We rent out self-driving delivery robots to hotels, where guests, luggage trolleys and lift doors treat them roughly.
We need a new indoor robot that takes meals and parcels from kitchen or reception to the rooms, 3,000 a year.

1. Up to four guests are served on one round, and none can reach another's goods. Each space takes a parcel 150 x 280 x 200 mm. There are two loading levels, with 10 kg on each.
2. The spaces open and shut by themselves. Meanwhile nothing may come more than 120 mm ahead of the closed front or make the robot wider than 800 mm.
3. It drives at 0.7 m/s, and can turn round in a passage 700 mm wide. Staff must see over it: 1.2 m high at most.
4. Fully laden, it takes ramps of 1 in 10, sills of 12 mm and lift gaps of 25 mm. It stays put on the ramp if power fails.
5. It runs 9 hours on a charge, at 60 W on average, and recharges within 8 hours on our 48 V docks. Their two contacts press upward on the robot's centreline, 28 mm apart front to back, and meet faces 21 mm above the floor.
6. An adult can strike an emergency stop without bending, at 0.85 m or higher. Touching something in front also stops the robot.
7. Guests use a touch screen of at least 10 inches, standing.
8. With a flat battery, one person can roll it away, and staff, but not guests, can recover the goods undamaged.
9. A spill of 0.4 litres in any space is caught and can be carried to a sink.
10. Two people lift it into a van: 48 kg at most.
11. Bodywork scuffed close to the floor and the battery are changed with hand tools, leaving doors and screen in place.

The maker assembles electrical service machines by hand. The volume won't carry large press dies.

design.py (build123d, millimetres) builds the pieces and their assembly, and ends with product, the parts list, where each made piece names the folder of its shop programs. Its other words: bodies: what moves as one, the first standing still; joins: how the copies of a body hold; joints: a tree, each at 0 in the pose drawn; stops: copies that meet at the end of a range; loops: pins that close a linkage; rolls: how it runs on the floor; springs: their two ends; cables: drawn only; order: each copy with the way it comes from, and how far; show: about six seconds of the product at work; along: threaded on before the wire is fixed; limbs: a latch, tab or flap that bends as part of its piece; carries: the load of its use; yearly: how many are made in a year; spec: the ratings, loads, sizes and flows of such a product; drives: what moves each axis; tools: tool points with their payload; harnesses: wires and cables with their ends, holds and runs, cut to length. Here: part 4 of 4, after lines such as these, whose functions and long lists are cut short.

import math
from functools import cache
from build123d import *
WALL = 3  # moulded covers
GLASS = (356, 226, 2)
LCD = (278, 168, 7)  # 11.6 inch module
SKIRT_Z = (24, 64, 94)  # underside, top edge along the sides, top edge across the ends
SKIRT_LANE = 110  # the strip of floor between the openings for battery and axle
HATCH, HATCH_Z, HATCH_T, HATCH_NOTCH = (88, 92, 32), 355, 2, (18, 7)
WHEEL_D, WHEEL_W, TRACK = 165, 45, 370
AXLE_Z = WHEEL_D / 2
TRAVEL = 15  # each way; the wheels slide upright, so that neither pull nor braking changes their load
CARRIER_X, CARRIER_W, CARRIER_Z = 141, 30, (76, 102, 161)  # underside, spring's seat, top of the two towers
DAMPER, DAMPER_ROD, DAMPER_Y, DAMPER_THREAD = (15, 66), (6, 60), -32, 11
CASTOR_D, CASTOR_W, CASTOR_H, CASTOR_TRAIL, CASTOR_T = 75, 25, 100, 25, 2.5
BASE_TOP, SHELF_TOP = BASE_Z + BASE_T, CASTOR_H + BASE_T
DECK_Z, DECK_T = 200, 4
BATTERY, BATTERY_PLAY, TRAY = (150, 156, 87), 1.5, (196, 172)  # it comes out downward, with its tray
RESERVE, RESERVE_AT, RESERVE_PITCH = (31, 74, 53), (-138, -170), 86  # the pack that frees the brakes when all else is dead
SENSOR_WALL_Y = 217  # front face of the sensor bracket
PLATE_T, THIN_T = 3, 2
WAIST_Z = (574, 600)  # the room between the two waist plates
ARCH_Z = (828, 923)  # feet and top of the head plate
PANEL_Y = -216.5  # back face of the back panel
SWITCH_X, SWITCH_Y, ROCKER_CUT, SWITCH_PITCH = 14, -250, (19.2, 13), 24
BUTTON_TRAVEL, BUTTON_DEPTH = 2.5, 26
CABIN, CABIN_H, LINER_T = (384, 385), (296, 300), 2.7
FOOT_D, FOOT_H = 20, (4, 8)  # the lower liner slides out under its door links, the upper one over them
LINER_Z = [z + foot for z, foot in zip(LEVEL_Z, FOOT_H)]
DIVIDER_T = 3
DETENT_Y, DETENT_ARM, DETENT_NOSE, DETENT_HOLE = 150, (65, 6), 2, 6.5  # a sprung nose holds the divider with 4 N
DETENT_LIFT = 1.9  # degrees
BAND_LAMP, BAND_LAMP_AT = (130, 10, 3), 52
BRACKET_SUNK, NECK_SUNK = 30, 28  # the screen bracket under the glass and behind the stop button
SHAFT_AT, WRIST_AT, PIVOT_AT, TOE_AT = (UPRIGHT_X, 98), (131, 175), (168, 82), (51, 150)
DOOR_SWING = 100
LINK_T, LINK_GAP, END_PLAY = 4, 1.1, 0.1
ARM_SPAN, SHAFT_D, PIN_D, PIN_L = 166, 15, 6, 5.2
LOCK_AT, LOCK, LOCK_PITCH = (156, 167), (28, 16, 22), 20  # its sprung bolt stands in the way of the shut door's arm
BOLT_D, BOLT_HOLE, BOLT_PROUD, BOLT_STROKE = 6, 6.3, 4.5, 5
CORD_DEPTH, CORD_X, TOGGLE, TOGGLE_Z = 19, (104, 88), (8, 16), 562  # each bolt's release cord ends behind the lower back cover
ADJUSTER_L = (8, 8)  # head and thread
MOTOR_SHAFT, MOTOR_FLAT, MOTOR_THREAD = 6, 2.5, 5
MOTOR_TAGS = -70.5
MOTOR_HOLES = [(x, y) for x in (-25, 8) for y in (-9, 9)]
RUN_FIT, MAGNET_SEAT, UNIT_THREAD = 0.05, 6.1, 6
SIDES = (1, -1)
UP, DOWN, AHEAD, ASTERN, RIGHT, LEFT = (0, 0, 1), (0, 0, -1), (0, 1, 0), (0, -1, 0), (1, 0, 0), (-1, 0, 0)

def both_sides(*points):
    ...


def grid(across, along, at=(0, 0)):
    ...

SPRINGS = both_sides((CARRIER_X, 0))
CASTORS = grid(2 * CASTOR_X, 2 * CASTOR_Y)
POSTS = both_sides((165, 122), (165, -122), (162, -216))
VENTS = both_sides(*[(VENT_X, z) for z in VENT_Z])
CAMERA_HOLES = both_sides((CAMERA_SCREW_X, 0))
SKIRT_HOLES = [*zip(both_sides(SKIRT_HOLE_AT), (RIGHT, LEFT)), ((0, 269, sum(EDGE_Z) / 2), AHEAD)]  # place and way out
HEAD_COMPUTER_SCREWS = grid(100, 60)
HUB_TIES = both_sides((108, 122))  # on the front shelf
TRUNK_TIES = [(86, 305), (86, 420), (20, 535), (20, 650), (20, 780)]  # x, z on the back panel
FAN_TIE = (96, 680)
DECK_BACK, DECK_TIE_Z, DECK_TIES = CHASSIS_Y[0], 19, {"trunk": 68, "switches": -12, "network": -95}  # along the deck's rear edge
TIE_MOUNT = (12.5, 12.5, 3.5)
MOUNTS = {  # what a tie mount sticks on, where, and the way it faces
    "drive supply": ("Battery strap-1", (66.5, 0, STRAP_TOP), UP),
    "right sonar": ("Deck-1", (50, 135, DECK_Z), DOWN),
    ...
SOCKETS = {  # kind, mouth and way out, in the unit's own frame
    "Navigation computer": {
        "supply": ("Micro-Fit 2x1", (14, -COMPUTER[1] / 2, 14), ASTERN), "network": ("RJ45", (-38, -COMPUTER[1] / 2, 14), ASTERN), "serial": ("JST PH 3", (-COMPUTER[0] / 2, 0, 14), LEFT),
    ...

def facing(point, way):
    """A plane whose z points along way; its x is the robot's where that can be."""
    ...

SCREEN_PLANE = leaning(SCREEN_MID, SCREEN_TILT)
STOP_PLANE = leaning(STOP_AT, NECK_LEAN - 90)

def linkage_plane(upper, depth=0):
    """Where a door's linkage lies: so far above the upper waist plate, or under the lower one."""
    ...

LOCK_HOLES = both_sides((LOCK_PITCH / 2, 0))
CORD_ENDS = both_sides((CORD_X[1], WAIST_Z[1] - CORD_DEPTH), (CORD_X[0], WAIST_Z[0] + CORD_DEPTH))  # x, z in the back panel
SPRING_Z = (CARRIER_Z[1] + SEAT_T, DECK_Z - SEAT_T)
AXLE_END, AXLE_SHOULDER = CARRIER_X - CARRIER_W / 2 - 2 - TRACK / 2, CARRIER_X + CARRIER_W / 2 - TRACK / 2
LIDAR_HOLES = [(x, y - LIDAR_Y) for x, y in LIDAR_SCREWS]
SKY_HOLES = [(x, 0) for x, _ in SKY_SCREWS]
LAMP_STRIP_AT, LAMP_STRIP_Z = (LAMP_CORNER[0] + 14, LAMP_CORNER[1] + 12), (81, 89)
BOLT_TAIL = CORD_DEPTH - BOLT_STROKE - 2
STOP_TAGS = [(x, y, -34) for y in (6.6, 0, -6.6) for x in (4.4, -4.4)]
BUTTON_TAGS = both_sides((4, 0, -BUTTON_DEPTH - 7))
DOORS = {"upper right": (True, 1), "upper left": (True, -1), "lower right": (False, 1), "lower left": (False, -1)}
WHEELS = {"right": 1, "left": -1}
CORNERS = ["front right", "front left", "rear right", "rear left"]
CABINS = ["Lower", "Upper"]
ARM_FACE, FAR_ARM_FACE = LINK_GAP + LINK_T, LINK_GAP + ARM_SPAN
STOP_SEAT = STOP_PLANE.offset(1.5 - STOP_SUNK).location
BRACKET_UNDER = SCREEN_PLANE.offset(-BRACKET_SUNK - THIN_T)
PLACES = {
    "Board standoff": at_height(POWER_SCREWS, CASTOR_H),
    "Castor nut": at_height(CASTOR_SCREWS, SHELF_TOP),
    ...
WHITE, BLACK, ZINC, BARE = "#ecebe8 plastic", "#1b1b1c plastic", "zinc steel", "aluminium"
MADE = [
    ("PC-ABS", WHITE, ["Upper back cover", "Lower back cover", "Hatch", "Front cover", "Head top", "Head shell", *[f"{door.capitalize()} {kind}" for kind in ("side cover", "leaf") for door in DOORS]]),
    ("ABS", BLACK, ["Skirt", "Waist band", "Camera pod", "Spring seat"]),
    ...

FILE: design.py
MACHINE_SCREWS = {
    "ISO7380 M3x6": ["Board screw", "Sensor screw", "End sensor screw", "Camera screw", "Head computer screw"],
    "ISO7380 M3x8": ["Computer screw", "Lidar screw"],
    "ISO7380 M3x16": ["Fan screw"],
    "ISO7380 M4x8": ["Strap screw", "Tray screw", "Driver screw", "Reserve screw", "Bracket screw", "Leaf screw", "Head screw", "Panel screw", "Switch screw", "Liner screw", "Back cover screw", "Skirt screw", "Stay screw"],
    "ISO7380 M4x10": ["Seat screw"],
    "ISO7380 M4x12": ["Upright screw"],
    "ISO7380 M4x20": ["Bearer screw"],
    "ISO7380 M5x12": ["Post screw", "Spacer screw", "Damper screw"],
    "ISO7380 M6x12": ["Castor screw"],
    "ISO7380 M6x16": ["Rod screw"],
    "ISO7380 M6x20": ["Cap screw"],
    "ISO10642 M3x6": ["Motor screw"],
    "ISO10642 M3x8": ["Lock screw", "Lid screw", "Rim screw"],
    "ISO10642 M3x16": ["Strip screw"],
}
STANDARD = {
    **{f"{size} with locking patch": names for size, names in MACHINE_SCREWS.items()},
    "ISO4032 M3": ["Strip nut", "Terminal nut"],
    "TAPPING 3.5x13": ["Slot cover screw", "Front cover screw", "Pod screw", "Head top screw", "Head shell screw", "Speaker screw", "Side cover screw", "Upper cover screw"],
    "INSERT M4x6": ["Leaf insert"],
    "CLINCH M3": ["Strap nut", "Fan nut", "Stay nut"],
    "CLINCH M4": ["Clinch nut", "Bracket nut", "Panel nut"],
    "CLINCH M6": ["Castor nut"],
    "STANDOFF M4x6": ["Pivot standoff"],
    "STANDOFF M3x12": ["Board standoff"],
    "STANDOFF M3x8": ["Door board standoff"],
    **{f"FOOT {FOOT_D}x{height}": [f"{cabin} liner foot"] for cabin, height in zip(CABINS, FOOT_H)},
    "MAGNET 6x3": ["Link magnet", "Hatch magnet"],
}


def unit(name, material, finish, grams, threads=()):
    return {"bought": name, "material": material, "finish": finish, "grams": grams} | ({"threads": list(threads)} if threads else {})


def thread(male, d, pitch, z0, z1, spots=((0, 0),)):
    return [{"male": male, "d": d, "pitch": pitch, "from": [x, y, z0], "to": [x, y, z1]} for x, y in spots]


def tapped_m3(spots, depth=UNIT_THREAD):
    return thread(False, 3, 0.5, 0, depth, spots)


HUB = "brushless hub servo motor 6.5 inch, 48 V 150 W, 5 N m rated, 10 N m peak, Hall sensors, 1024-line encoder and spring-applied brake 8 N m, 12 V 6 W; tyre of soft rubber, 55 Shore A"
CASTOR = "swivel castor 75 x 25 polyurethane, trail 25, plate for four M6, 75 kg"
DOOR_MOTOR = "JGY-370 self-locking worm gear motor, 12 V 4 W, 10 rpm, 1 N m, 6 mm D shaft"
DOOR_LOCK = "solenoid latch 28 x 16 x 22 with leads, wiper and sheathed release cord, 12 V 4.2 W, sprung and keyed 6 mm bevelled bolt, stroke 5"
OIL_DAMPER = "hydraulic damper 15 x 66, 6 mm rod, stroke 34, 1 N s/mm both ways, M5 ends"
PUSH_BUTTON = "panel push button 16 mm, momentary, raised, 3 A"
SCREEN = "touch screen 11.6 inch 1920 x 1080 with bonded cover glass and six microphones, USB-C, 5 V 5 W"
STOP = "latching mushroom emergency stop switch for a 16 mm hole, three NC contacts, 3 A"
FAN = "exhaust fan 40 x 40 x 10 with brushless motor, 12 V 1 W, 11 m3/h"
GX16 = "GX16-2 charging socket with its nut, 125 V 7 A"
SMALL_BUSH = unit("flanged plain bush 6 x 8 x 4, flange 12, plastic", "acetal", "dark grey plastic", 0.2)
SHOULDER = unit(f"low-head shoulder screw 6 x {PIN_L}, M4 x 4, 10.9, with locking patch", "steel", "steel", 2.6, thread(True, 4, 0.7, 0, -LINK_T))
LAMP_STRIP = unit("flexible LED strip 8 mm, 100 long, 12 V 1 W, self-adhesive", "PC", "white plastic", 3)
RUB_STRIP = unit("rubber strip 18 x 5, 480 long, self-adhesive", "rubber EPDM", "black rubber", 50)
UNITS = {
    "Hub stator": unit(HUB, "steel", "steel", 1900),
    "Hub rotor": unit(HUB, "aluminium", "black paint", 950),  # a unit's material is that of its outside
    "Hub tyre": unit(HUB, "rubber", "black rubber", 400),
    "Castor plate": unit(CASTOR, "steel", ZINC, 153),
    "Castor fork": unit(CASTOR, "steel", "blackened steel", 194),
    "Castor wheel": unit(CASTOR, "PA6", "dark grey plastic", 87),
    "Ball bush": unit("linear ball bush 12 x 21 x 30, standard, 410 N", "bearing steel", "ground steel", 32),
    "Damper body": unit(OIL_DAMPER, "steel", "black paint", 45, thread(False, 5, 0.8, 0, DAMPER_THREAD)),
    "Damper rod": unit(OIL_DAMPER, "steel", "chrome", 16, thread(True, 5, 0.8, 0, -DAMPER_THREAD)),
    **dict.fromkeys(["Link bush", "Shaft bush", "Hanger bush"], SMALL_BUSH),
    **dict.fromkeys(["Pivot screw", "Wrist screw", "Door stop pin"], SHOULDER),
    **dict.fromkeys(["Right lamp strip", "Left lamp strip"], LAMP_STRIP),
    **dict.fromkeys(["Right rub strip", "Left rub strip"], RUB_STRIP),
    "Main switch": unit("rectangular rocker switch 21 x 15, cut-out 19.2 x 13, 1-pole, 6 A", "PA6", "black plastic", 3.7),
    "Release switch": unit(PUSH_BUTTON, "stainless steel 304", "stainless steel", 13.7, thread(True, 16, 1, 0, -15)),
    "Release button": unit(PUSH_BUTTON, "stainless steel 304", "stainless steel", 2.3),
    "Release nut": unit(PUSH_BUTTON, "brass", "nickel", 2.4, thread(False, 16, 1, -THIN_T, -THIN_T - 3)),
    "Strip sleeve": unit("round spacer M3 x 3, bore 3.2, outside 6, nickel-plated brass", "brass", "nickel", 0.5),
    "Strip washer": unit("large or penny washer ISO7093 M3, 9 x 0.8, zinc steel", "steel", ZINC, 0.35),
    "Terminal washer": unit("spring lock washer M3, DIN 127 B, 3.1 x 6.2 x 0.8", "spring steel", ZINC, 0.11),
    "Cord adjuster": unit("Bowden cable adjuster M4 x 8 for a 3 mm sheath", "brass", "nickel", 3, thread(True, 4, 0.7, 0, -ADJUSTER_L[1])),
    "Cord toggle": unit("cord pull 8 x 16, knotted on", "PA6", "#b5241a plastic", 0.5),
    "Clutch ring": unit("tolerance ring 10 x 11.5 x 10, slips at 1.5 N m", "spring steel", "steel", 0.6),
    "Drive bush": unit("flanged plain bush 10 x 12 x 4, flange 18, plastic", "acetal", "dark grey plastic", 0.4),
    "Hole plug": unit("hole plug 8 mm, flat head 11, 5.5 deep, for panels to 2.7", "PA6", "#b9babc plastic", 0.25),
    "Band screw": unit("countersunk thread-forming screw 3.5 x 13, ISO 7050", "steel", ZINC, 0.9, thread(True, 3.5, -1.3, -2, -13)),
    "Board pillar": unit("male-female hexagon standoff M3 x 35 + 6, 5.5 across flats, brass", "brass", "brass", 7.5, thread(True, 3, 0.5, 0, -6) + thread(False, 3, 0.5, 35, 27)),
    "Tie mount": unit("self-adhesive cable tie mount 12.5 x 12.5", "PA6", "white plastic", 0.3),
    "Battery": unit("lithium-ion battery pack 48 V 12 Ah with protection board, thermistor and CAN gauge", "ABS", "#27457a plastic", 3200),
    "Reserve pack": unit("NiMH battery pack 12 V 2 Ah, ten AA standby cells in a flanged case, with resettable fuse and lead", "ABS", "black plastic", 300),
    "Navigation computer": unit("fanless navigation computer, 12 V 12 W, Ethernet and USB", "aluminium", "dark grey paint", 380),
    "Wheel driver": unit("two-channel hub servo driver, 48 V, 15 A a channel, CAN", "aluminium", "black paint", 430),
    "Head computer": unit("Android computer with Wi-Fi, 4G, lift radio, aerials and audio amplifier, 12 V 7 W", "ABS", "dark grey plastic", 190, tapped_m3(HEAD_COMPUTER_SCREWS)),
    "Lidar": unit("lidar 270 degrees, 25 m, USB, 5 V 2 W", "PC", "black plastic", 170, tapped_m3(LIDAR_HOLES)),
    "Low camera": unit("stereo camera, 134 mm base, USB, 5 V 2 W", "PC", "black plastic", 85, tapped_m3(CAMERA_HOLES)),
    "Pod camera": unit("stereo depth camera with USB lead, 5 V 2 W", "PC", "#2c2f36 plastic", 60, tapped_m3(CAMERA_HOLES)),
    "Sky camera": unit("infrared label camera, USB, 5 V 1 W", "PC", "black plastic", 18, tapped_m3(SKY_HOLES)),
    "Sonar": unit("ultrasonic range sensor, two 16 mm transducers, 5 V 0.1 W", "ABS", "black plastic", 22, tapped_m3([(0, 0)])),
    "Safety edge": unit("safety edge 18 x 8 with switch strip and lead, self-adhesive", "rubber EPDM", "black rubber", 70),
    "Screen glass": unit(SCREEN, "glass", "#0c0c0e paint", 360),
    "Screen panel": unit(SCREEN, "steel", "#22307a paint", 290),
    "Band lamp": unit("LED bar 130 x 10, 12 V 2 W, self-adhesive", "aluminium", "white plastic", 8),
    "Speaker": unit("2 inch voice loudspeaker with leads, 8 ohm 5 W", "steel", "blackened steel", 106),
    "Fan frame": unit(FAN, "PBT-GF30", "black plastic", 10),
    "Fan rotor": unit(FAN, "PBT-GF30", "dark grey plastic", 7),
    "Door gear motor": unit(DOOR_MOTOR, "zinc", "zinc alloy", 147, tapped_m3(MOTOR_HOLES, -MOTOR_THREAD)),
    "Door motor shaft": unit(DOOR_MOTOR, "steel", "steel", 8.6),
    "Door lock": unit(DOOR_LOCK, "steel", ZINC, 38, tapped_m3(LOCK_HOLES)),
    "Lock plunger": unit(DOOR_LOCK, "steel", "nickel", 5),
    "Lock wiper": unit(DOOR_LOCK, "foam", "black rubber", 0.03),
    "End sensor": unit("flange-mount Hall switch 24 x 11 x 3, 5 V, with leads", "PA6-GF30", "black plastic", 3),
    "Stop body": unit(STOP, "PA6", "black plastic", 5, thread(True, 16, 1, -9.5, -0.5)),
    "Stop button": unit(STOP, "PA6", "#b5241a plastic", 6),
    "Stop nut": unit(STOP, "PA6", "grey plastic", 1.5, thread(False, 16, 1, -7.5, -3.5)),
    "Stop contacts": unit(STOP, "PA6", "grey plastic", 5),
    "Charge socket": unit(GX16, "zinc", "nickel", 11.7, thread(True, 16, 1, 0, 11.5)),
    "Socket nut": unit(GX16, "brass", "nickel", 2, thread(False, 16, 1, THIN_T, THIN_T + 3)),
}


def copies(name, *numbers):
    return [f"{name}-{n}" for n in numbers or range(1, len(PLACES[name]) + 1)]


def share(k, each):
    """The numbers of the k-th set of so many copies."""
    return range(k * each + 1, (k + 1) * each + 1)


def axis_of(place):
    return list(Plane(place).z_dir)


def hinge(name, on, moves, at, axis, **more):
    return {"name": name, "type": "hinge", "on": on, "moves": moves, "at": list(at), "axis": list(axis)} | more


def slide(name, moves, at, axis, travel, **more):
    return {"name": name, "type": "slide", "on": "frame", "moves": moves, "at": list(at), "axis": list(axis), "range": travel} | more


def bearer_of(k):
    return f"{'Upper' if k < 2 else 'Lower'} shaft bearer-{k % 2 + 1}"


LINERS, DIVIDERS = ([f"{cabin} {kind}-1" for cabin in CABINS] for kind in ("liner", "divider"))
STAYS = [f"{hand} skirt stay-{n}" for n in (1, 2) for hand in ("Right", "Left")]
bodies = {"frame": ["Base plate-1"], "stop button": ["Stop button-1"], "release button": ["Release button-1"], "hatch": ["Hatch-1", *copies("Hatch magnet")]}
joints = [
    slide("emergency stop", "stop button", STOP_SEAT.position, -STOP_PLANE.z_dir, [0, 4], holds_by=["Stop body-1", "Stop button-1"]),
    slide("brake release", "release button", PLACES["Release switch"][0].position, AHEAD, [0, BUTTON_TRAVEL], holds_by="hand"),
    slide("hatch", "hatch", (0, SWITCH_Y, HATCH_Z), ASTERN, [0, 120], loose=True, holds_by=["Hatch magnet-1", "Switch bracket-1"]),  # two magnets hold it, and it comes right off
]
drives, loops, stops, springs, limbs = [], [], [], [], []
CLINCHED = {
    "Base plate-1": ["Board standoff", "Castor nut"], "Battery strap-1": ["Strap nut"], "Sensor bracket-1": ["Bracket nut"],
    "Waist plate-1": ["Door board standoff"], "Back panel-1": ["Panel nut", "Fan nut"], "Screen bracket-1": ["Clinch nut"],
}
joins = [
    *[[copy, plate, "press"] for plate, names in CLINCHED.items() for name in names for copy in copies(name)],
    *[[copy, plate, "press"] for k, plate in enumerate(("Waist lid-1", "Waist plate-1")) for copy in copies("Pivot standoff", *share(k, 4))],
    *[[copy, "Head top-1", "glue"] for copy in ("Screen glass-1", "Sky window-1", "Light band-1")],
    *[[copy, "Hatch-1", "glue"] for copy in copies("Hatch magnet")],
    *[[f"{hand} lamp lens-{n}", other, "glue"] for hand in ("Right", "Left") for n in (1, 2) for other in ("Skirt-1", f"{hand} lamp strip-{n}")],
    *[[copy, carrier, "glue"] for copy, (carrier, *_) in zip(copies("Tie mount"), MOUNTS.values())],
    *[[copy, plate, "glue"] for k, plate in enumerate(("Floor plate-1", "Waist lid-1")) for copy in (*copies(f"{CABINS[k]} liner foot"), f"Lid gasket-{k + 1}")],
    *[[copy, "Back panel-1", "glue"] for copy in copies("Fan seal")],
    *[[copy, LINERS[place.position.Z > WAIST_Z[1]], "snap"] for copy, place in zip(copies("Hole plug"), PLACES["Hole plug"])],
    *[[nut, stay, "press"] for nut, stay in zip(copies("Stay nut"), STAYS)],
    ["Top pad-1", "Battery strap-1", "glue"],
    ["Band lamp-1", "Screen bracket-1", "glue"],
    *[[copy, "Skirt-1", "glue"] for copy in ("Safety edge-1", "Right rub strip-1", "Left rub strip-1")],
    ["Main switch-1", "Switch bracket-1", "snap"],
    *[[f"Slot seal-{n}", f"Door gear motor-{n}", "glue"] for n in (1, 2)],
    *[[buffer, rod, "press"] for buffer, rod in zip(copies("Rod buffer"), 2 * copies("Guide rod"))],
]
for n, (name, side) in enumerate(WHEELS.items(), 1):
    carrier, wheel, axle = f"{name} carrier", f"{name} wheel", (side * TRACK / 2, 0, AXLE_Z)
    bushes, spacers = copies("Ball bush", *share(n - 1, 4)), copies("Bush spacer", *share(n - 1, 2))
    bodies[carrier] = [f"Wheel carrier-{n}", f"Hub stator-{n}", f"Axle cap-{n}", *copies("Cap screw", n, n + 2), *bushes, *spacers, f"Spring seat-{n}", f"Seat screw-{n}", f"Damper rod-{n}"]
    bodies[wheel] = [f"Hub rotor-{n}", f"Hub tyre-{n}"]
    joins += [[bush, f"Wheel carrier-{n}", "glue"] for bush in bushes]
    joints += [slide(f"{name} suspension", carrier, (side * CARRIER_X, 0, AXLE_Z), UP, [-TRAVEL, TRAVEL]), hinge(wheel, carrier, wheel, axle, LEFT)]  # below 0 only where the floor falls away
    stops += [{"joint": f"{name} suspension", "at": end, "between": [f"Wheel carrier-{n}", f"Rod buffer-{k}"]} for end, k in ((TRAVEL, 2 * n), (-TRAVEL, 2 * n + 4))]
    springs.append({"copy": f"Suspension spring-{n}", "from": [carrier, [*SPRINGS[n - 1], SPRING_Z[0]]], "to": ["frame", [*SPRINGS[n - 1], SPRING_Z[1]]]})
    drives.append({"joint": wheel, "by": [f"Hub stator-{n}", f"Hub rotor-{n}"], "rated": 5, "peak": 10, "speed": 558, "brake": True})
for n, corner in enumerate(CORNERS, 1):
    fork, wheel = f"{corner} castor", f"{corner} castor wheel"
    bodies |= {fork: [f"Castor fork-{n}"], wheel: [f"Castor wheel-{n}"], f"fan {n}": [f"Fan rotor-{n}"]}
    joints += [hinge(f"{corner} swivel", "frame", fork, (*CASTORS[n - 1], CASTOR_H), UP), hinge(wheel, fork, wheel, PLACES["Castor wheel"][n - 1].position, (-1, 0, 0))]
    joints.append(hinge(f"fan {n}", "frame", f"fan {n}", PLACES["Fan frame"][n - 1].position, ASTERN))
    drives.append({"joint": f"fan {n}", "by": [f"Fan frame-{n}", f"Fan rotor-{n}"], "rated": 0.0005, "peak": 0.001, "speed": 36000})
for k, (door, (upper, side)) in enumerate(DOORS.items()):
    n, crank, leaf, link, lock, panel = k + 1, f"{door} crank", f"{door} leaf", f"{door} follower", f"{door} lock", f"{door.capitalize()} leaf-1"
    arms, pins, bushes, inserts = (copies(name, *share(k, each)) for name, each in (("Door arm", 2), ("Wrist screw", 3), ("Hanger bush", 3), ("Leaf insert", 4)))
    shaft, wrist, pivot, toe = (linkage_plane(upper, ARM_FACE).from_local_coords((side * x, y)) for x, y in (SHAFT_AT, WRIST_AT, PIVOT_AT, TOE_AT))
    bodies[crank] = [f"Door shaft-{n}", f"Door motor shaft-{n}", f"Clutch hub-{n}", f"Clutch ring-{n}", *arms, *pins[:2]]
    bodies[leaf] = [panel, f"Door hanger-{n}", *bushes, *inserts, *copies("Leaf screw", *share(k, 4))]
    bodies[link] = [f"Follower link-{n}", f"Link bush-{n}", f"Link magnet-{n}", pins[2]]
    bodies[lock] = [f"Lock plunger-{n}"]
    joins += [*[[arm, f"Door shaft-{n}", "weld"] for arm in arms], *[[bush, f"Door hanger-{n}", "press"] for bush in bushes]]
    joins += [[insert, panel, "press"] for insert in inserts]  # knurled, and melted in
    joins += [[f"Clutch ring-{n}", f"{other}-{n}", "press"] for other in ("Door shaft", "Clutch hub")]  # its waves are sprung, and slip under overload
    joins += [[f"Link bush-{n}", f"Follower link-{n}", "press"], [f"Link magnet-{n}", f"Follower link-{n}", "glue"], [f"Shaft bush-{n}", bearer_of(k), "press"]]
    joints += [slide(lock, lock, PLACES["Door lock"][k].position, axis_of(PLACES["Door lock"][k]), [0, BOLT_STROKE]), hinge(f"{door} door", "frame", crank, shaft, (0, 0, -side), range=[0, DOOR_SWING], after={lock: BOLT_STROKE})]
    joints += [hinge(f"{door} wrist", crank, leaf, wrist, UP), hinge(link, "frame", link, pivot, (0, 0, -side))]
    stops += [{"joint": f"{door} door", "at": angle, "between": [f"Follower link-{n}", f"Door stop-{n}"]} for angle in (0, DOOR_SWING)]
    loops.append({"between": [leaf, link], "at": list(toe), "axis": list(UP)})
    drives.append({"joint": f"{door} door", "by": [f"Door gear motor-{n}", f"Door motor shaft-{n}"], "rated": 1, "peak": 1.2, "speed": 48})  # the peak is set by the bridge's current limit
    drives.append({"joint": lock, "by": [f"Door lock-{n}", f"Lock plunger-{n}"], "rated": 1, "peak": 2, "speed": 100})
for cabin, z, divider, tub_copy in zip(map(str.lower, CABINS), LINER_Z, DIVIDERS, LINERS):
    name, root = f"{cabin} divider", DETENT_Y - DETENT_ARM[0]
    bodies[name] = [divider]
    box = [[-DIVIDER_T, root, 0], [DIVIDER_T, DETENT_Y + 6, LINER_T + DETENT_ARM[1] + 1]]
    limbs.append({"name": f"{cabin} detent", "of": divider, "box": box, "at": [0, root, z + LINER_T + DETENT_ARM[1] / 2], "axis": list(RIGHT), "range": [0, DETENT_LIFT]})
    opened = {f"{cabin} {hand} {joint}": value for joint, value in (("lock", BOLT_STROKE), ("door", DOOR_SWING)) for hand in WHEELS}
    joints.append(slide(name, name, (0, 0, z), AHEAD, [0, 340], comes_out=True, holds_by=[divider, tub_copy], after=opened | {f"{cabin} detent": DETENT_LIFT}))
    for hand, n in zip(WHEELS, share(LINERS.index(tub_copy), 2)):
        tray = f"{cabin} {hand} tray"
        bodies[tray] = [f"Spill tray-{n}"]
        joints.append(slide(tray, tray, PLACES["Spill tray"][n - 1].position, AHEAD, [0, 340], comes_out=True, lifts_off=True, after=opened))


# ---------------------------------------------------------------- order of assembly
def put(names, way=None, travel=60, then=()):
    """then: the moves that lead on from there, out of the robot."""
    step = {"put": [names] if isinstance(names, str) else names}
    if then:
        return step | {"path": [[travel * v for v in way], *map(list, then)]}
    return step | ({"from": list(way), "travel": travel} if way else {})


def fit(name, *numbers, travel=20, backward=False, then=()):
    """Copies that go in along their own axes: a step for each direction."""
    ways = {}
    for copy in copies(name, *numbers):
        axis = axis_of(PLACES[name][int(copy.rpartition("-")[2]) - 1])
        ways.setdefault(tuple(round(-v if backward else v, 5) + 0 for v in axis), []).append(copy)
    return [put(names, way, travel, then) for way, names in ways.items()]


def group(name, steps, way, travel=150, then=()):
    return [{"group": name, "steps": steps}, put(f"@{name}", way, travel, then)]


def tie_mounts(carrier):
    return fit("Tie mount", *[n for n, mount in enumerate(MOUNTS.values(), 1) if mount[0] == carrier])


OUT_OF_SCREEN, OUT_OF_NECK, OUT_IN_FRONT = SCREEN_PLANE.z_dir, STOP_PLANE.z_dir, (0, 420, 0)


def suspension(n, name):
    """Built on the upturned deck; the damper keeps the carrier on its rods until the base plate is on."""
    rods = share(n - 1, 2)
    carrier = [
        put(f"Wheel carrier-{n}"), *fit("Ball bush", *[2 * k - 1 for k in rods], travel=90), *fit("Bush spacer", *rods, travel=60), *fit("Ball bush", *[2 * k for k in rods], travel=40),
        *fit("Spring seat", n, travel=70), *fit("Seat screw", n, travel=70), put([f"Damper rod-{n}", f"Damper body-{n}"], UP, 80),
    ]
    return [
        *fit("Guide rod", *rods, travel=170, backward=True), *fit("Rod screw", *rods), *fit("Rod buffer", *rods, travel=170, backward=True), *fit("Suspension spring", n, travel=170, backward=True),
        *group(f"{name} carrier", carrier, DOWN, 170), *fit("Damper screw", n), *fit("Rod buffer", *share(n + 1, 2), travel=40, backward=True),
    ]


def drive_wheel(n):
    return [put([f"Hub stator-{n}", f"Hub rotor-{n}", f"Hub tyre-{n}"], DOWN, 180), *fit("Axle cap", n, travel=90), *fit("Cap screw", n, n + 2, travel=90)]


def service_lid(k):
    return [*fit("Lid gasket", k + 1), *fit("Service lid", k + 1), *fit("Lid screw", *share(k, 4))]


def door_motors(*doors):
    return [step for k in doors for step in (
        put([f"Door gear motor-{k + 1}", f"Door motor shaft-{k + 1}"], DOWN if k < 2 else UP), *fit("Motor screw", *share(k, 4)),
        put([f"Door lock-{k + 1}", f"Lock plunger-{k + 1}", f"Lock wiper-{k + 1}"], DOWN if k < 2 else UP), *fit("Lock screw", *share(k, 2)),
        *fit("End sensor", *share(k, 2)), *fit("End sensor screw", *share(k, 2)))]


def follower(k, door):
    link = [put(f"Follower link-{k + 1}"), *fit("Link bush", k + 1), *fit("Link magnet", k + 1)]
    away = UP if DOORS[door][0] else DOWN
    return [
        *group(f"{door} follower", link, away, 5, [OUT_IN_FRONT]), *fit("Pivot screw", k + 1, then=[OUT_IN_FRONT]),
        *[put(f"{name}-{k + 1}", away, 20, [OUT_IN_FRONT]) for name in ("Door stop", "Door stop pin")],
    ]


def door_crank(k, door):
    away, toward = (UP, DOWN) if DOORS[door][0] else (DOWN, UP)
    near, far = copies("Door arm", *share(k, 2))
    return [
        put(f"Drive bush-{k + 1}", away, 15, [OUT_IN_FRONT]),
        *group(f"{door} crank", [
            put(f"Door shaft-{k + 1}"), put(near, toward, 20), put(far, away, 20),  # TIG welded in a jig with a copper plug in the socket, then plated
            put(f"Clutch ring-{k + 1}", toward, 30), put(f"Clutch hub-{k + 1}", toward, 30),
        ], away, 14, [OUT_IN_FRONT]),
        *group(f"{door} bearer", [put(bearer_of(k)), *fit("Shaft bush", k + 1)], away, 8, [OUT_IN_FRONT]),
        *fit("Bearer screw", *share(k, 2)),
    ]


def door_hanger(k, door):
    """An upper door's pins lie under the spill tray's apron, which is lifted for them."""
    steps = [put(f"Door hanger-{k + 1}"), *fit("Hanger bush", *share(k, 3)), *fit("Leaf screw", *share(k, 4), travel=60)]
    tray = {"aside": {f"Spill tray-{k + 3}": [0, 0, 100]}} if DOORS[door][0] else {}
    return [*group(f"{door} hanger", steps, AHEAD), *[step | tray for step in fit("Wrist screw", *share(k, 3))]]


def door_leaf(k, door):
    """The screws wait in the hanger, and are turned into the leaf with the door open."""
    return group(f"{door} leaf", [put(f"{door.capitalize()} leaf-1"), *fit("Leaf insert", *share(k, 4))], AHEAD, 200)


order = [
    put("Base plate-1"), *fit("Board standoff", backward=True), *fit("Castor nut"), *tie_mounts("Base plate-1"),
    *[step for n, stay in enumerate(STAYS, 1) for step in group(f"stay {n}", [put(stay), *fit("Stay nut", n)], DOWN)], *fit("Stay screw"),
    *[put([f"Castor plate-{n}", f"Castor fork-{n}", f"Castor wheel-{n}"], DOWN, 100) for n in share(0, 4)], *fit("Castor screw"),
    *group("battery strap", [put("Battery strap-1"), *fit("Strap nut"), put("Top pad-1", DOWN, 100), *tie_mounts("Battery strap-1")], UP, 180), *fit("Strap screw"),
    put("Battery-1", DOWN, 120), put("Battery tray-1", DOWN), *fit("Tray screw"),
    put("Navigation computer-1", UP, 90), *fit("Computer screw"), *fit("Board pillar"),
    put(["Motion board-1", "Power board-1", "Wheel driver-1"], UP, 110), *fit("Board screw", *share(0, 10)), *fit("Driver screw"),
    *fit("Reserve pack", travel=90), *fit("Reserve screw", travel=90),
    *group("deck", [
        put("Deck-1"), *tie_mounts("Deck-1"), *fit("Spring seat", 3, 4), *fit("Seat screw", 3, 4), *fit("Chassis post", travel=170, backward=True), *fit("Post screw", *share(1, len(POSTS))),
        *suspension(1, "right"), *suspension(2, "left"),
        put("Lidar-1", UP), *fit("Lidar screw"), put("Slot cover-1", UP), *fit("Slot cover screw"), *fit("Slot spacer", travel=60), *fit("Spacer screw", *share(0, 7)),
    ], UP, 220), *fit("Post screw", *share(0, len(POSTS)), travel=110), *fit("Rod screw", *share(1, 4), travel=60), *drive_wheel(1), *drive_wheel(2),
    *group("front cover", [
        put("Sensor bracket-1"), *fit("Bracket nut"), put(["Low camera-1", *copies("Sonar")], AHEAD), *fit("Sensor screw"), put("Front cover-1", AHEAD, 160), *fit("Front cover screw"),
    ], AHEAD, 180), *fit("Bracket screw"),
    *group("lower frame", [put("Floor plate-1"), *service_lid(0), *fit("Lower liner foot", backward=True), *fit("Lower upright"), *fit("Upright screw", *share(0, 8))], UP), *fit("Spacer screw", *share(1, 7)),
    *group("waist", [
        put("Waist plate-1"), *fit("Door board standoff", backward=True), *fit("Pivot standoff", *share(1, 4), backward=True), *tie_mounts("Waist plate-1"), *door_motors(2, 3),
        put("Door board-1", UP), *fit("Board screw", *range(11, 15)), *fit("Waist spacer", travel=40), *fit("Spacer screw", *share(2, 7)), put("Waist band-1", UP), *fit("Band screw"),
    ], UP), *fit("Upright screw", *share(1, 8)), *follower(2, "lower right"), *follower(3, "lower left"),
    *group("upper frame", [
        put("Waist lid-1"), *fit("Pivot standoff", *share(0, 4), backward=True), *fit("Upper liner foot", backward=True), *tie_mounts("Waist lid-1"),
        *door_motors(0, 1), *fit("Slot seal"), *follower(0, "upper right"), *follower(1, "upper left"), *fit("Upper upright"), *fit("Upright screw", *share(2, 8)),
    ], UP), *fit("Spacer screw", *share(3, 7)), *service_lid(1),
    *group("head plate", [
        put("Head plate-1"), put("Pod camera-1", AHEAD), *fit("Camera screw", 1, 2), put("Camera pod-1", AHEAD), *fit("Pod screw"),
    ], UP), *fit("Upright screw", *share(3, 8)),
    *group("back panel", [
        put("Back panel-1"), *fit("Panel nut"), *fit("Cord adjuster"), *fit("Fan nut"), *tie_mounts("Back panel-1"), *[put([f"Fan frame-{n}", f"Fan rotor-{n}"], ASTERN) for n in share(0, 4)], *fit("Fan screw"), *fit("Fan seal"),
        *group("switch panel", [
            put("Switch bracket-1"), put(["Release switch-1", "Release button-1"], ASTERN), put("Release nut-1", AHEAD), put("Main switch-1", ASTERN), put("Charge socket-1", AHEAD), put("Socket nut-1", ASTERN),
        ], ASTERN), *fit("Switch screw"),
    ], ASTERN), *fit("Panel screw"), put(copies("Cord toggle"), ASTERN),
    put(LINERS, AHEAD, 500), *fit("Liner screw"),  # for service they pass the open doors
    *group("head", [
        put("Head top-1"), put(["Screen glass-1", "Screen panel-1"], OUT_OF_SCREEN), put("Sky window-1", UP), put("Light band-1", -OUT_OF_SCREEN),
        *group("screen bracket", [
            put("Screen bracket-1"), *fit("Clinch nut"), put("Sky camera-1", UP), *fit("Camera screw", 3, 4),
            put("Head computer-1", DOWN, 120), *fit("Head computer screw"), put("Band lamp-1", OUT_OF_NECK),
        ], -OUT_OF_SCREEN), *fit("Head top screw"),
        *group("head shell", [
            put("Head shell-1"), put("Stop collar-1", OUT_OF_NECK), put(["Stop body-1", "Stop button-1"], OUT_OF_NECK), put("Stop nut-1", -OUT_OF_NECK), put("Stop contacts-1", -OUT_OF_NECK),
            *fit("Speaker", travel=250, backward=True), *fit("Speaker screw"),
        ], OUT_OF_NECK, 260), *fit("Head shell screw"),
    ], UP), *fit("Head screw", travel=60, then=[OUT_IN_FRONT]),
    *[put(f"{door.capitalize()} side cover-1", (side, 0, 0), 100) for door, (_, side) in DOORS.items()], *fit("Side cover screw", travel=100, then=[OUT_IN_FRONT]),
    put("Upper back cover-1", ASTERN, 120), *fit("Upper cover screw", travel=40), *fit("Hole plug", travel=30, then=[OUT_IN_FRONT]),
    *group("skirt", [
        put("Skirt-1"), put("Safety edge-1", AHEAD, 130), put("Right rub strip-1", RIGHT, 110), put("Left rub strip-1", LEFT, 110),
        *[step for hand in ("Right", "Left") for n in (1, 2) for step in group(f"{hand.lower()} lamp {n}", [put(f"{hand} lamp lens-{n}"), put(f"{hand} lamp strip-{n}", UP, 30)], UP, 30)],
        *fit("Charging strip"), *fit("Strip screw"), *fit("Strip sleeve"), *fit("Strip washer"), *fit("Strip nut"), *fit("Terminal washer"), *fit("Terminal nut"),
    ], DOWN), *fit("Skirt screw"), *fit("Rim screw"),
    *[step for k, door in enumerate(DOORS) for step in door_crank(k, door)],
    put(copies("Spill tray"), AHEAD, 500),
    *[step for k, door in enumerate(DOORS) for step in door_hanger(k, door)],
    put(DIVIDERS, AHEAD, 500),
    *[step for k, door in enumerate(DOORS) for step in door_leaf(k, door)],
    put("Lower back cover-1", ASTERN, 120), *fit("Back cover screw"),
    *group("hatch", [put("Hatch-1"), *fit("Hatch magnet", backward=True)], ASTERN, 60),
]


# ---------------------------------------------------------------- wiring
# VBAT     48 V, 8 A    battery, through the 10 A fuse of the power board; charged with 2 A through a diode from the dock strips or the GX16 socket
# VON      48 V, 2 A    behind a 3 A fuse and a MOSFET whose gate the main switch works: the three converters' capacitors come up in 40 ms, with 0.4 A
# VDRIVE   48 V, 6 A    wheel driver, through two MOSFETs in series that start softly; relays K1 and K2 work their gates, each coil through one NC contact of the stop button
# VNAV     12 V, 1.8 A  navigation computer (VNAVPC, 2 A fuse; USB: lidar, low camera), and +12V
# +12V     12 V, 0.5 A  behind a 1 A fuse: motion board (5 V: sonars), corner lamps
# VMOTOR   12 V, 1.5 A  through the second poles of K1 and K2 as VRUN: VDOOR at a standstill, or VBRAKE under way
# VDOOR    12 V, 1.5 A  behind a 2 A fuse: the door board's four DRV8871 (0.4 A each) and locks (0.35 A and a 0.75 A fuse each), one cabin at a time
# VBRAKE   12 V, 1 A    behind a 1.5 A fuse: the hub motors' brakes, with their switch, clamp and freewheel diode on the motion board; the stop button, the main switch or a blown fuse lets their springs close them
# VRESERVE 12 V, 1 A    the reserve pack, behind a 2 A fuse and kept full with 8 mA from VON; through the release switch and the stop button's third NC contact as VPUSH to VBRAKE
# VHEAD    12 V, 2 A    head computer (VHEADPC, 2 A fuse; USB: screen, pod camera, sky camera; amplifier: speakers; band lamp), relay coils (VSTOP, 0.5 A fuse), and VCABIN
# VCABIN   12 V, 0.5 A  behind a 1.5 A fuse: door board (5 V: end sensors), fans (VFAN, 1 A fuse)
# Hub motors: phases, Hall sensors and encoder to the wheel driver, brakes to the motion board ("Right wheel", "Left wheel"), which commands the driver by CAN.
# Release switch: frees the brakes for pushing only while it is held and the stop button is out, also with no other supply, and keeps K1 off meanwhile.
# At each start the motion board tries K1 and K2 singly, and reads VMID, VDRIVE and VRUN.
# Charging: CHARGE_SENSE tells dock from charger lead, and the battery reports current, charge and temperature by CAN ("Battery bus").
# Door motors, locks and end sensors: one harness a door to the door board. A lock is drawn while its bridge drives or brakes.
# From an end sensor on, the motor creeps to the rubber stop, one leaf at a time, and its rising current ends the stroke: only there can the bolt rise in front of the arm.
# Fans: switched together on the door board. Safety edge and corner lamps: "Skirt", passed on to the motion board by "Motion link".
DOOR_CODES = {door: "".join(word[0] for word in door.upper().split()) for door in DOORS}
DOOR_BUS, HEAD_BUS = ["VDOOR", "GND", "VCABIN", "GND", "CANH", "CANL"], ["VHEADPC", "GND", "VSTOP", "COIL1", "VSTOP", "COIL2", "VHELD", "VPUSH"]
STOP_AMPS = [0.04] * 4 + [1] * 2
MOTION_BUS = ["+12V", "GND", "CANH", "CANL", "BAT_SENSE", "RUN_SENSE", "LAMP_R", "LAMP_L", "EDGE", "CHARGE_SENSE", "MID_SENSE", "DRIVE_SENSE", "RUN1", "RUN2", "PUSH", "VBRAKE"]
PINS = {  # the nets on each board's connectors, from pin 1 on
    "Power board": {
        "J1": ["GND", "VBAT"], "J2": ["START", "GND", "VPLUG", "GND", "VRESERVE", "VHELD"], "J3": DOOR_BUS + HEAD_BUS, "J4": ["VDOCK", "GND"],
        "J5": [*["+12V", "LED_R", "+12V", "LED_L"] * 2, "EDGE", "GND"], "J6": ["GND", "VDRIVE"], "J7": ["VNAVPC", "GND"], "J8": MOTION_BUS, "J9": ["CANH", "CANL"], "J10": ["VCELLS", "GND"],
    },
    "Motion board": {
        "J1": MOTION_BUS, "J2": ["TXD", "RXD", "GND"], "J3": ["CANH", "CANL", "GND"],
        "J4": ["+5V", "TRIG_R", "ECHO_R", "GND"], "J5": ["+5V", "TRIG_L", "ECHO_L", "GND"], "J6": ["VBRAKE", "BRAKE"], "J7": ["VBRAKE", "BRAKE"],
    },
    "Door board": {
        "J1": DOOR_BUS, **{f"J{n}": ["VFAN", "FAN"] for n in range(6, 10)},
        **{f"J{n}": [f"{code}_A", f"{code}_B", "+5V", f"{code}_SHUT", "GND", "+5V", f"{code}_OPEN", "GND", f"VLOCK_{code}", f"{code}_LOCK"] for n, code in enumerate(DOOR_CODES.values(), 2)},
    },
}
TIE_LIFT = 3.5  # from a face to the middle of the bundle on it


def end_on(unit, at, out, by="lead", n=1, pins=()):
    """A harness's end, given in the unit's own frame."""
    place = PLACES[unit][n - 1]
    mouth = Plane(place * facing(at, out).location)
    end = {"on": f"{unit}-{n}", "by": by, "at": list(mouth.origin), "out": list(mouth.z_dir), "row": list(mouth.x_dir)}
    return end | ({"pins": {str(k): list((place * Pos(*pin)).position) for k, pin in enumerate(pins, 1)}} if pins else {})


def plug(unit, socket, n=1):
    kind, at, out = SOCKETS[unit][socket]
    return end_on(unit, at, out, kind, n)


def header(board, ref, **more):
    return {"board": f"{board} board-1", "ref": ref} | more


def mount_tie(name):
    _, at, way = MOUNTS[name]
    return {"tie": f"Tie mount-{list(MOUNTS).index(name) + 1}", "at": list(Vector(at) + Vector(way) * (TIE_MOUNT[2] + TIE_LIFT - 1)), "along": list(UP if way[1] else AHEAD)}


def panel_tie(x, z):
    return {"tie": "Back panel-1", "at": [x, PANEL_Y - TIE_LIFT, z], "along": list(UP)}


def deck_tie(name):
    return {"tie": "Deck-1", "at": [DECK_TIES[name], DECK_BACK - TIE_LIFT, DECK_Z + DECK_TIE_Z], "along": list(UP)}


def tape(on, at, along):
    return {"by": "tape", "on": f"{on}-1", "at": list(at), "along": list(along)}


def neck_tape(side):
    return tape("Head shell", (side * 16, -186.5, 905), STOP_PLANE.y_dir)


def colour(net):
    return "black" if net == "GND" else "red" if net[0] in "V+" else ("yellow", "green", "blue", "white", "orange")[sum(map(ord, net)) % 5]


def strands(nets, one, other, size, amps, first=1, other_first=1):
    """A wire for each net, between pins that count up at both ends."""
    return [[net, f"{one}.{first + k}", f"{other}.{other_first + k}", f"{size} {colour(net)}", amps[k] if isinstance(amps, list) else amps] for k, net in enumerate(nets)]


def cable(kind, d, one, other, nets=()):
    return {"kind": kind, "d": d, "from": one, "to": other} | ({"cores": [[net, str(k), str(k), colour(net), 0.05] for k, net in enumerate(nets, 1)]} if nets else {"amps": 0.5})


def jumper(name, after, one, way, other, holds=(), nets=(), size="AWG26", amps=0.1, ready=None):
    """A harness with two ends: twisted wires, or a ready-made cable (kind, diameter)."""
    harness = {"name": name, "after": after, "ends": {"a": one, "b": other}, "holds": dict(holds)}
    if ready:
        return harness | {"runs": [["a", *way, "b"]], "cables": [cable(*ready, "a", "b")]}
    return harness | {"runs": [{"via": ["a", *way, "b"], "cover": "twisted"}], "wires": strands(nets, "a", "b", size, amps)}


def wheel_harness(n, hand, side):
    return {
        "name": f"{hand.capitalize()} wheel", "after": "Cap screw-4",
        "ends": {
            "hub": end_on("Hub stator", (0, 0, AXLE_END), DOWN, n=n), "brake": header("Motion", f"J{n + 5}", keyed="both are alike"),
            "phases": plug("Wheel driver", f"{hand} phases"), "sensors": plug("Wheel driver", f"{hand} sensors"),
        },
        "holds": {"shelf": {"tie": "Base plate-1", "at": [*HUB_TIES[n - 1], SHELF_TOP + TIE_LIFT + 0.3], "along": list(AHEAD)}, "deck": mount_tie(f"{hand} brake")},
        "runs": [
            {"via": ["hub", 150, [side * 94, 30, 95], [side * 102, 85, 113], "shelf"], "cover": "braid"},
            ["shelf", 43, "phases"], ["shelf", 67, "sensors"], ["shelf", 150, [side * 104, 142, 150], "deck", 90, "brake"],
        ],
        "wires": strands([f"{phase}{n}" for phase in "UVW"], "hub", "phases", "AWG18 silicone", 5, first=9) + strands(PINS["Motion board"]["J6"], "hub", "brake", "AWG24 silicone", 0.5, first=12),
        "cables": [cable("8x0.08 screened robot cable", 4, "hub", "sensors", [f"{net}{n}" for net in ("VCC", "RETURN", "HALL_A", "HALL_B", "HALL_C", "ENC_A", "ENC_B", "NTC")])],
    }


def door_harness(k, door):
    upper, side = DOORS[door]
    nets, tags = PINS["Door board"][f"J{k + 2}"], [(MOTOR_TAGS, way * 8, -12.5) for way in SIDES]
    z = WAIST_Z[upper] + (-5 if upper else 5)
    stem, to_motor, to_shut, to_open = (100, 150, 85, 82) if upper else (135, 145, 120, 92)
    return {
        "name": f"{door.capitalize()} door", "after": "End sensor screw-4" if upper else "Board screw-14",
        "ends": {
            "board": header("Door", f"J{k + 2}", keyed="by its length"), "motor": end_on("Door gear motor", (MOTOR_TAGS, 0, -12.5), LEFT, "solder", k + 1, tags),
            "lock": end_on("Door lock", (-LOCK[0] / 2, 0, 6), LEFT, n=k + 1),
            **{name: end_on("End sensor", (0, -20, 1.5), ASTERN, n=n) for name, n in zip(("shut", "open"), share(k, 2))},
        },
        "holds": {"tie": mount_tie(door), "plate": tape("Waist lid", (side * 72, 110, z + 3.5), AHEAD) if upper else tape("Waist plate", (side * 60, 150, z - 3.5), AHEAD)},
        "runs": [
            {"via": ["board", stem, "tie"], "cover": "tape"}, ["tie", to_motor, [side * 88, 75 if upper else 110, z], "motor"],
            ["tie", to_shut, "shut"], ["tie", to_open, "open"], ["tie", 130, "plate", 110, "lock"],
        ],
        "wires": [
            *strands(nets[:2], "board", "motor", "AWG24", 0.4), *strands(nets[2:5], "board", "shut", "AWG26", 0.01, 3),
            *strands(nets[5:8], "board", "open", "AWG26", 0.01, 6), *strands(nets[8:], "board", "lock", "AWG26", 0.35, 9),
        ],
    }


def fan_lead(n, x, z):
    side, high = math.copysign(1, x), z > WAIST_Z[1]
    way = [140, [side * 48, -228, 592], "tie", 105] if high else [130, [side * 40, -228, 576], [side * 85, -224, 520]]
    ends = header("Door", f"J{n + 5}", keyed="all four are alike"), end_on("Fan frame", (-side * 20, 9, 7), (-side, 0, 0), n=n)
    return jumper(f"Fan {n}", "Panel screw-1", ends[0], way, ends[1], {"tie": panel_tie(side * FAN_TIE[0], FAN_TIE[1])} if high else (), PINS["Door board"]["J6"])


POWER, MOTION, USB, CAT6 = PINS["Power board"], PINS["Motion board"], ("USB cable", 3.5), ("Cat6", 3.8)
NECK_PLUG, NECK_WAY = [20, -211, 830], Vector(0, 0.5, 0.866)  # the inline pair between trunk and head
UP_THE_BACK = ["deck", 93, "t1", 117, "t2", 145, "t3", 117, "t4"]
NETWORK_PLUG = [-20, -225, 715]  # the coupler that frees the head
NETWORK_TIES = {"shelf": mount_tie("network"), "deck": deck_tie("network")} | {f"t{k}": panel_tie(-x, z) for k, (x, z) in enumerate(TRUNK_TIES[:-1], 1)}
LAMP_LEAD = (LAMP_STRIP_AT[0], 252.6, sum(LAMP_STRIP_Z) / 2)
SKIRT_FLOOR = SKIRT_Z[0] + WALL + 1.6
LAMPS = dict(zip(CORNERS, grid(2, 2)))
ROUND_THE_BATTERY = [(0, -190, AHEAD), (85, -104, (2, 1, 0)), (SKIRT_LANE, -65, AHEAD), (SKIRT_LANE, 65, AHEAD), (85, 104, (-2, 1, 0)), (22, 160, (-1, 2, 0))]  # tapes on the skirt's floor

harnesses = [
    jumper("Battery lead", "Driver screw-1", header("Power", "J1"), [90, [42, -104, 160]], end_on("Battery", (42, -78, BATTERY[2]), UP), (), POWER["J1"], "AWG14 silicone", 8),
    jumper("Battery bus", "Driver screw-1", header("Power", "J9"), [80, [27, -102, 145]], end_on("Battery", (27, -75, BATTERY[2]), UP), (), POWER["J9"]),
    jumper("Reserve lead", "Reserve screw-1", header("Power", "J10", keyed="by its length"), [60], end_on("Reserve pack", (RESERVE[0] / 2, -20, 46), RIGHT), (), POWER["J10"], "AWG22", 1),
    jumper("Drive supply", "Driver screw-1", header("Power", "J6"), [145, [68, -105, 152], "tie", 100, [66, 50, 142]], plug("Wheel driver", "supply"), {"tie": mount_tie("drive supply")}, POWER["J6"], "AWG16 silicone", 6),
    jumper("Computer supply", "Driver screw-1", header("Power", "J7"), [80], plug("Navigation computer", "supply"), (), POWER["J7"], "AWG22", 1.4),
    jumper("Motion link", "Driver screw-1", header("Power", "J8"), [150, [-24, -105, 172], [-35, -50, 191]], header("Motion", "J1"), (), MOTION_BUS, amps=[0.3, 1.3, *[0.05] * 13, 1]),
    jumper("Serial link", "Driver screw-1", header("Motion", "J2"), [85, [-68, 14, 186], [-78, 8, 162]], plug("Navigation computer", "serial"), (), MOTION["J2"]),
    jumper("Driver bus", "Driver screw-1", header("Motion", "J3"), [120, [-29, 46, 188], [-26, 80, 142]], plug("Wheel driver", "bus"), (), MOTION["J3"]),
    *[wheel_harness(n, hand, side) for n, (hand, side) in enumerate(WHEELS.items(), 1)],
    jumper("Lidar cable", "@deck", plug("Navigation computer", "lidar"), [135, [0, 160, 150]], plug("Lidar", "data"), ready=USB),
    jumper("Low camera cable", "Sensor screw-1", plug("Navigation computer", "camera"), [80, "tie", 135, [28, 200, 145]], plug("Low camera", "data"), {"tie": mount_tie("low camera") | {"after": "@front cover"}}, ready=USB),
    *[
        jumper(
            f"{hand.capitalize()} sonar", "Sensor screw-1", header("Motion", f"J{n + 3}", keyed="by its side"), [120, "tie", 135, [side * 52, 205, 145], "wall", 36], plug("Sonar", "data", n),
            {"tie": mount_tie(f"{hand} sonar") | {"after": "@front cover"}, "wall": tape("Sensor bracket", (side * 85, SENSOR_WALL_Y + 1.5, 130), RIGHT)}, MOTION[f"J{n + 3}"],
        )
        for n, (hand, side) in enumerate(WHEELS.items(), 1)
    ],
    *[door_harness(k, door) for k, door in enumerate(DOORS)],
    *[fan_lead(n, x, z) for n, (x, z) in enumerate(VENTS, 1)],
    {
        "name": "Switches", "after": "Socket nut-1",
        "ends": {
            "board": header("Power", "J2"),
            "main": end_on("Main switch", (3.5, 0, -20), DOWN, "solder", pins=[(0, 0, -20), (7, 0, -20)]),
            "release": end_on("Release switch", (0, -1.4, BUTTON_TAGS[0][2] + 2), ASTERN, "solder", pins=[(x, -1.4, z + 2) for x, _, z in BUTTON_TAGS]),
            "socket": end_on("Charge socket", (0, 0, -12), DOWN, "solder", pins=both_sides((3.8, 0, -12))),
        },
        "holds": {"deck": deck_tie("switches") | {"after": "@back panel"}, "tie": mount_tie("switches") | {"after": "@switch panel"}},
        "runs": [{"via": ["board", 96, "deck", 68, "tie"], "cover": "tape"}, ["tie", 104, [2, -216, 345], "main"], ["tie", 68, "release"], ["tie", 85, [-12, -221, 340], "socket"]],
        "wires": [wire for k, end in enumerate(("main", "socket", "release")) for wire in strands(POWER["J2"][2 * k : 2 * k + 2], "board", end, "AWG20", 2, 2 * k + 1)],
    },
    {
        "name": "Trunk", "after": "Panel screw-1",
        "ends": {"power": header("Power", "J3"), "doors": header("Door", "J1"), "neck": {"by": "Micro-Fit 2x4", "at": NECK_PLUG, "out": list(-NECK_WAY), "row": list(RIGHT), "mates": "Head.neck"}},
        "holds": {"deck": deck_tie("trunk")} | {f"t{k}": panel_tie(*at) for k, at in enumerate(TRUNK_TIES, 1)},
        "runs": [{"via": ["power", 107, *UP_THE_BACK, 132, "t5", 46, "neck"], "cover": "braid"}, ["t3", 70, [4, -222, 574], "doors"]],
        "wires": [
            *strands(DOOR_BUS[:4], "power", "doors", "AWG22", [1.5, 1.5, 0.5, 1.5]), *strands(DOOR_BUS[4:], "power", "doors", "AWG26", 0.05, 5, 5),
            *strands(HEAD_BUS[:2], "power", "neck", "AWG22", 1.5, 7), *strands(HEAD_BUS[2:], "power", "neck", "AWG24", STOP_AMPS, 9, 3),
        ],
    },
    {
        "name": "Head", "after": "Head shell screw-1",
        "ends": {
            "neck": {"by": "Micro-Fit 2x4", "at": NECK_PLUG, "out": list(NECK_WAY), "row": list(RIGHT), "mates": "Trunk.neck", "after": "@head"}, "computer": plug("Head computer", "supply"),
            "stop": end_on("Stop contacts", (0, 0, -34), DOWN, "solder", pins=STOP_TAGS),
        },
        "holds": {"shell": neck_tape(1), "fork": {"at": [14, -125, 955], "along": list(AHEAD)}},
        "runs": [{"via": ["neck", 75, "shell", 90, [14, -160, 944], "fork"], "cover": "braid"}, ["fork", 125, [18, -60, 1005], "computer"], ["fork", 75, [6, -92, 962], "stop"]],
        "wires": strands(HEAD_BUS[:2], "neck", "computer", "AWG22", 1.5) + strands(HEAD_BUS[2:], "neck", "stop", "AWG24", STOP_AMPS, 3),
    },
    jumper(
        "Network", "Panel screw-1", plug("Navigation computer", "network"), [140, "shelf", 145, *UP_THE_BACK, 45],
        {"by": "RJ45", "at": NETWORK_PLUG, "out": list(DOWN), "row": list(RIGHT), "mates": "Head network.a"}, NETWORK_TIES, ready=CAT6,
    ),
    jumper(
        "Head network", "Head shell screw-1", {"by": "RJ45", "at": NETWORK_PLUG, "out": list(UP), "row": list(RIGHT), "mates": "Network.b", "after": "@head"},
        [45, "t5", 135, [-20, -217, 820], "shell", 135, [-16, -160, 944], [-24, -132, 962], "wall", 115, "plate", 110, [-112, -12, 990]], plug("Head computer", "network"),
        {"shell": neck_tape(-1), "wall": tape("Screen bracket", STOP_PLANE.from_local_coords((-33, 26, -NECK_SUNK - THIN_T - 2)), STOP_PLANE.y_dir),
         "plate": tape("Screen bracket", BRACKET_UNDER.from_local_coords((-75, -66, -2)), (-1, 0.5, -0.22)), "t5": panel_tie(*both_sides(TRUNK_TIES[-1])[1]) | {"after": "@head"}}, ready=CAT6,
    ),
    jumper("Pod camera cable", "Camera screw-1", plug("Head computer", "camera"), [125, [-118, 55, 960], "plate", 150, [0, 112, 943], [0, 155, 956]], end_on("Pod camera", (0, 4, 0), DOWN), {"plate": tape("Head plate", (-62, 72, ARCH_Z[1] + 2), RIGHT)}, ready=USB),
    jumper("Screen cable", "Head top screw-1", plug("Head computer", "screen"), [53], end_on("Screen panel", (112, 0, -GLASS[2] - LCD[2]), DOWN), ready=USB),
    jumper("Sky camera lead", "Band lamp-1", plug("Head computer", "sky"), [90], plug("Sky camera", "data"), (), ["VBUS", "DM", "DP", "GND"], amps=0.2),
    jumper("Band lamp lead", "Band lamp-1", plug("Head computer", "lamp"), [135, [82, -112, 1031], [70, -82, 1020]], end_on("Band lamp", (BAND_LAMP[0] / 2, 0, BAND_LAMP[2] / 2), RIGHT), (), ["VLAMP", "DATA", "GND"], amps=0.2),
    *[
        jumper(f"{hand.capitalize()} speaker lead", "Head shell screw-1", plug("Head computer", f"{hand} speaker"), [145], end_on("Speaker", (0, 20.1, -10), AHEAD, n=n), (), [f"SPK{n}P", f"SPK{n}N"], amps=0.5)
        for n, hand in enumerate(WHEELS, 1)
    ],
    {
        "name": "Dock", "after": "Strip nut-1",
        "ends": {"board": header("Power", "J4"), **{name: end_on("Strip nut", (0, 0, 2.4), ASTERN if n == 2 else LEFT, "ring M3", n) | {"row": list(UP)} for name, n in (("plus", 2), ("minus", 4))}},
        "holds": {"wall": tape("Skirt", (-50, -263, 70), UP)},
        "runs": [{"via": ["board", 130, [-66, -228, 150], "wall"], "cover": "tape"}, ["wall", 60, "plus"], ["wall", 90, [-56, -225, 31], "minus"]],
        "wires": strands(["VDOCK"], "board", "plus", "AWG20", 2) + strands(["GND"], "board", "minus", "AWG20", 2, 2),
    },
    {
        "name": "Skirt", "after": "Strip nut-1",
        "ends": {
            "board": header("Power", "J5", fitted_in_place=True), "edge": {"on": "Safety edge-1", "by": "lead", "at": list(SKIRT_HOLES[-1][0]), "out": list(ASTERN)},
            **{corner: {"on": f"{'Right' if side == way else 'Left'} lamp strip-{1 if way > 0 else 2}", "by": "solder", "pitch": 3, "at": [side * LAMP_LEAD[0], way * LAMP_LEAD[1], LAMP_LEAD[2]], "out": [-side, 0, 0], "row": list(UP)} for corner, (side, way) in LAMPS.items()},
        },
        "holds": {
            "rear": tape("Skirt", (0, -264.5, 62), UP), "front": tape("Skirt", (0, 235, SKIRT_FLOOR), AHEAD),
            **{f"f{k}": tape("Skirt", (x, y, SKIRT_FLOOR), along) for k, (x, y, along) in enumerate(ROUND_THE_BATTERY, 1)},
            **{f"{corner} floor": tape("Skirt", (side * 85, way * 251, SKIRT_FLOOR), RIGHT) for corner, (side, way) in LAMPS.items()},
        },
        "runs": [
            {"via": ["board", 135, [16, -230, 145], "rear", 95, "f1"], "cover": "tape"}, {"via": ["f1", 135, "f2", 55, "f3", 135, "f4", 55, "f5", 90, "f6", 85, "front"], "cover": "twisted"}, ["front", 38, "edge"],
            *[[corner.split()[0], 100 if way > 0 else 110, f"{corner} floor", 85, [side * 114, way * 252, 58], corner] for corner, (side, way) in LAMPS.items()],
        ],
        "wires": [wire for k, end in enumerate([*CORNERS, "edge"]) for wire in strands(POWER["J5"][2 * k : 2 * k + 2], "board", end, "AWG26", 0.1, 2 * k + 1)],
    },
]


def release_cord(k, door):
    """From the bolt's tail, in a sheath past the door motors to the back panel, and down to its toggle."""
    lock, side, (x, z) = Plane(PLACES["Door lock"][k]), DOORS[door][1], CORD_ENDS[k]
    point = lambda at, way, body="frame": [body, list(at), list(way)]
    tail = [point(lock.from_local_coords((0, 0, BOLT_TAIL)), lock.z_dir, f"{door} lock"), point(lock.from_local_coords((-BOLT_D / 2, 0, CORD_DEPTH)), -lock.x_dir)]
    sheath = [point(lock.from_local_coords((-LOCK[0] / 2, 0, CORD_DEPTH)), -lock.x_dir), point((side * 120, lock.origin.Y - 32, z), ASTERN), point((side * 120, -40, z), ASTERN)]
    sheath.append(point((x, PANEL_Y + THIN_T + ADJUSTER_L[0], z), ASTERN))
    toggle = PLACES["Cord toggle"][k].position
    end = [point((x, PANEL_Y + THIN_T - ADJUSTER_L[1], z), ASTERN), point((x, toggle.Y, z - 8), DOWN), point(toggle - (0, 0, TOGGLE[1]), DOWN)]
    return [{"d": d, "finish": "black plastic", "through": way} for d, way in ((1, tail + sheath[:1]), (3, sheath), (1, sheath[-1:] + end))]


def doors_at(level_name, angle):
    return {f"{level_name} {hand} door": angle for hand in WHEELS}


def locks_at(level_name, stroke):
    return {f"{level_name} {hand} lock": stroke for hand in WHEELS}


product = {
    "name": "Hotel delivery robot",
    "yearly": 3000,
    "pieces": {
        **{name: {"folder": name.lower().replace(" ", "_"), "material": material, "finish": finish} for material, finish, names in MADE for name in names},
        **{name: {"bought": size} for size, names in STANDARD.items() for name in names},
        **UNITS,
    },
    "bodies": bodies,
    "joins": joins,
    "joints": joints,
    "loops": loops,
    "stops": stops,
    "springs": springs,
    "limbs": limbs,
    "drives": drives,
    "rolls": {"along": list(AHEAD), "wheels": [*[[f"{name} wheel", f"Hub tyre-{n}"] for n, name in enumerate(WHEELS, 1)], *[[f"{corner} castor wheel", f"Castor wheel-{n}"] for n, corner in enumerate(CORNERS, 1)]]},
    "tools": [{"on": copy, "at": [0, -20, z + LINER_T], "payload_kg": 10} for copy, z in zip(LINERS, LINER_Z)],
    "carries": [{"on": [copy], "newtons": 100} for copy in LINERS],
    "harnesses": harnesses,
    "cables": [length for k, door in enumerate(DOORS) for length in release_cord(k, door)],
    "order": order,
    "show": [
        {"move": {"roll": 600}, "seconds": 1.5},
        *[
            step for angle in (DOOR_SWING, 0) for cabin in ("upper", "lower")
            for step in ({"move": locks_at(cabin, BOLT_STROKE), "seconds": 0.1}, {"move": doors_at(cabin, angle), "seconds": 2.2}, {"move": locks_at(cabin, 0), "seconds": 0.1})
        ],
        {"move": {"roll": 0}, "seconds": 1.5},
    ],
    "spec": {"size": [459, 549, 1081], "grams": 48000, "volts": 48, "watts": 60, "run_hours": 9},
}
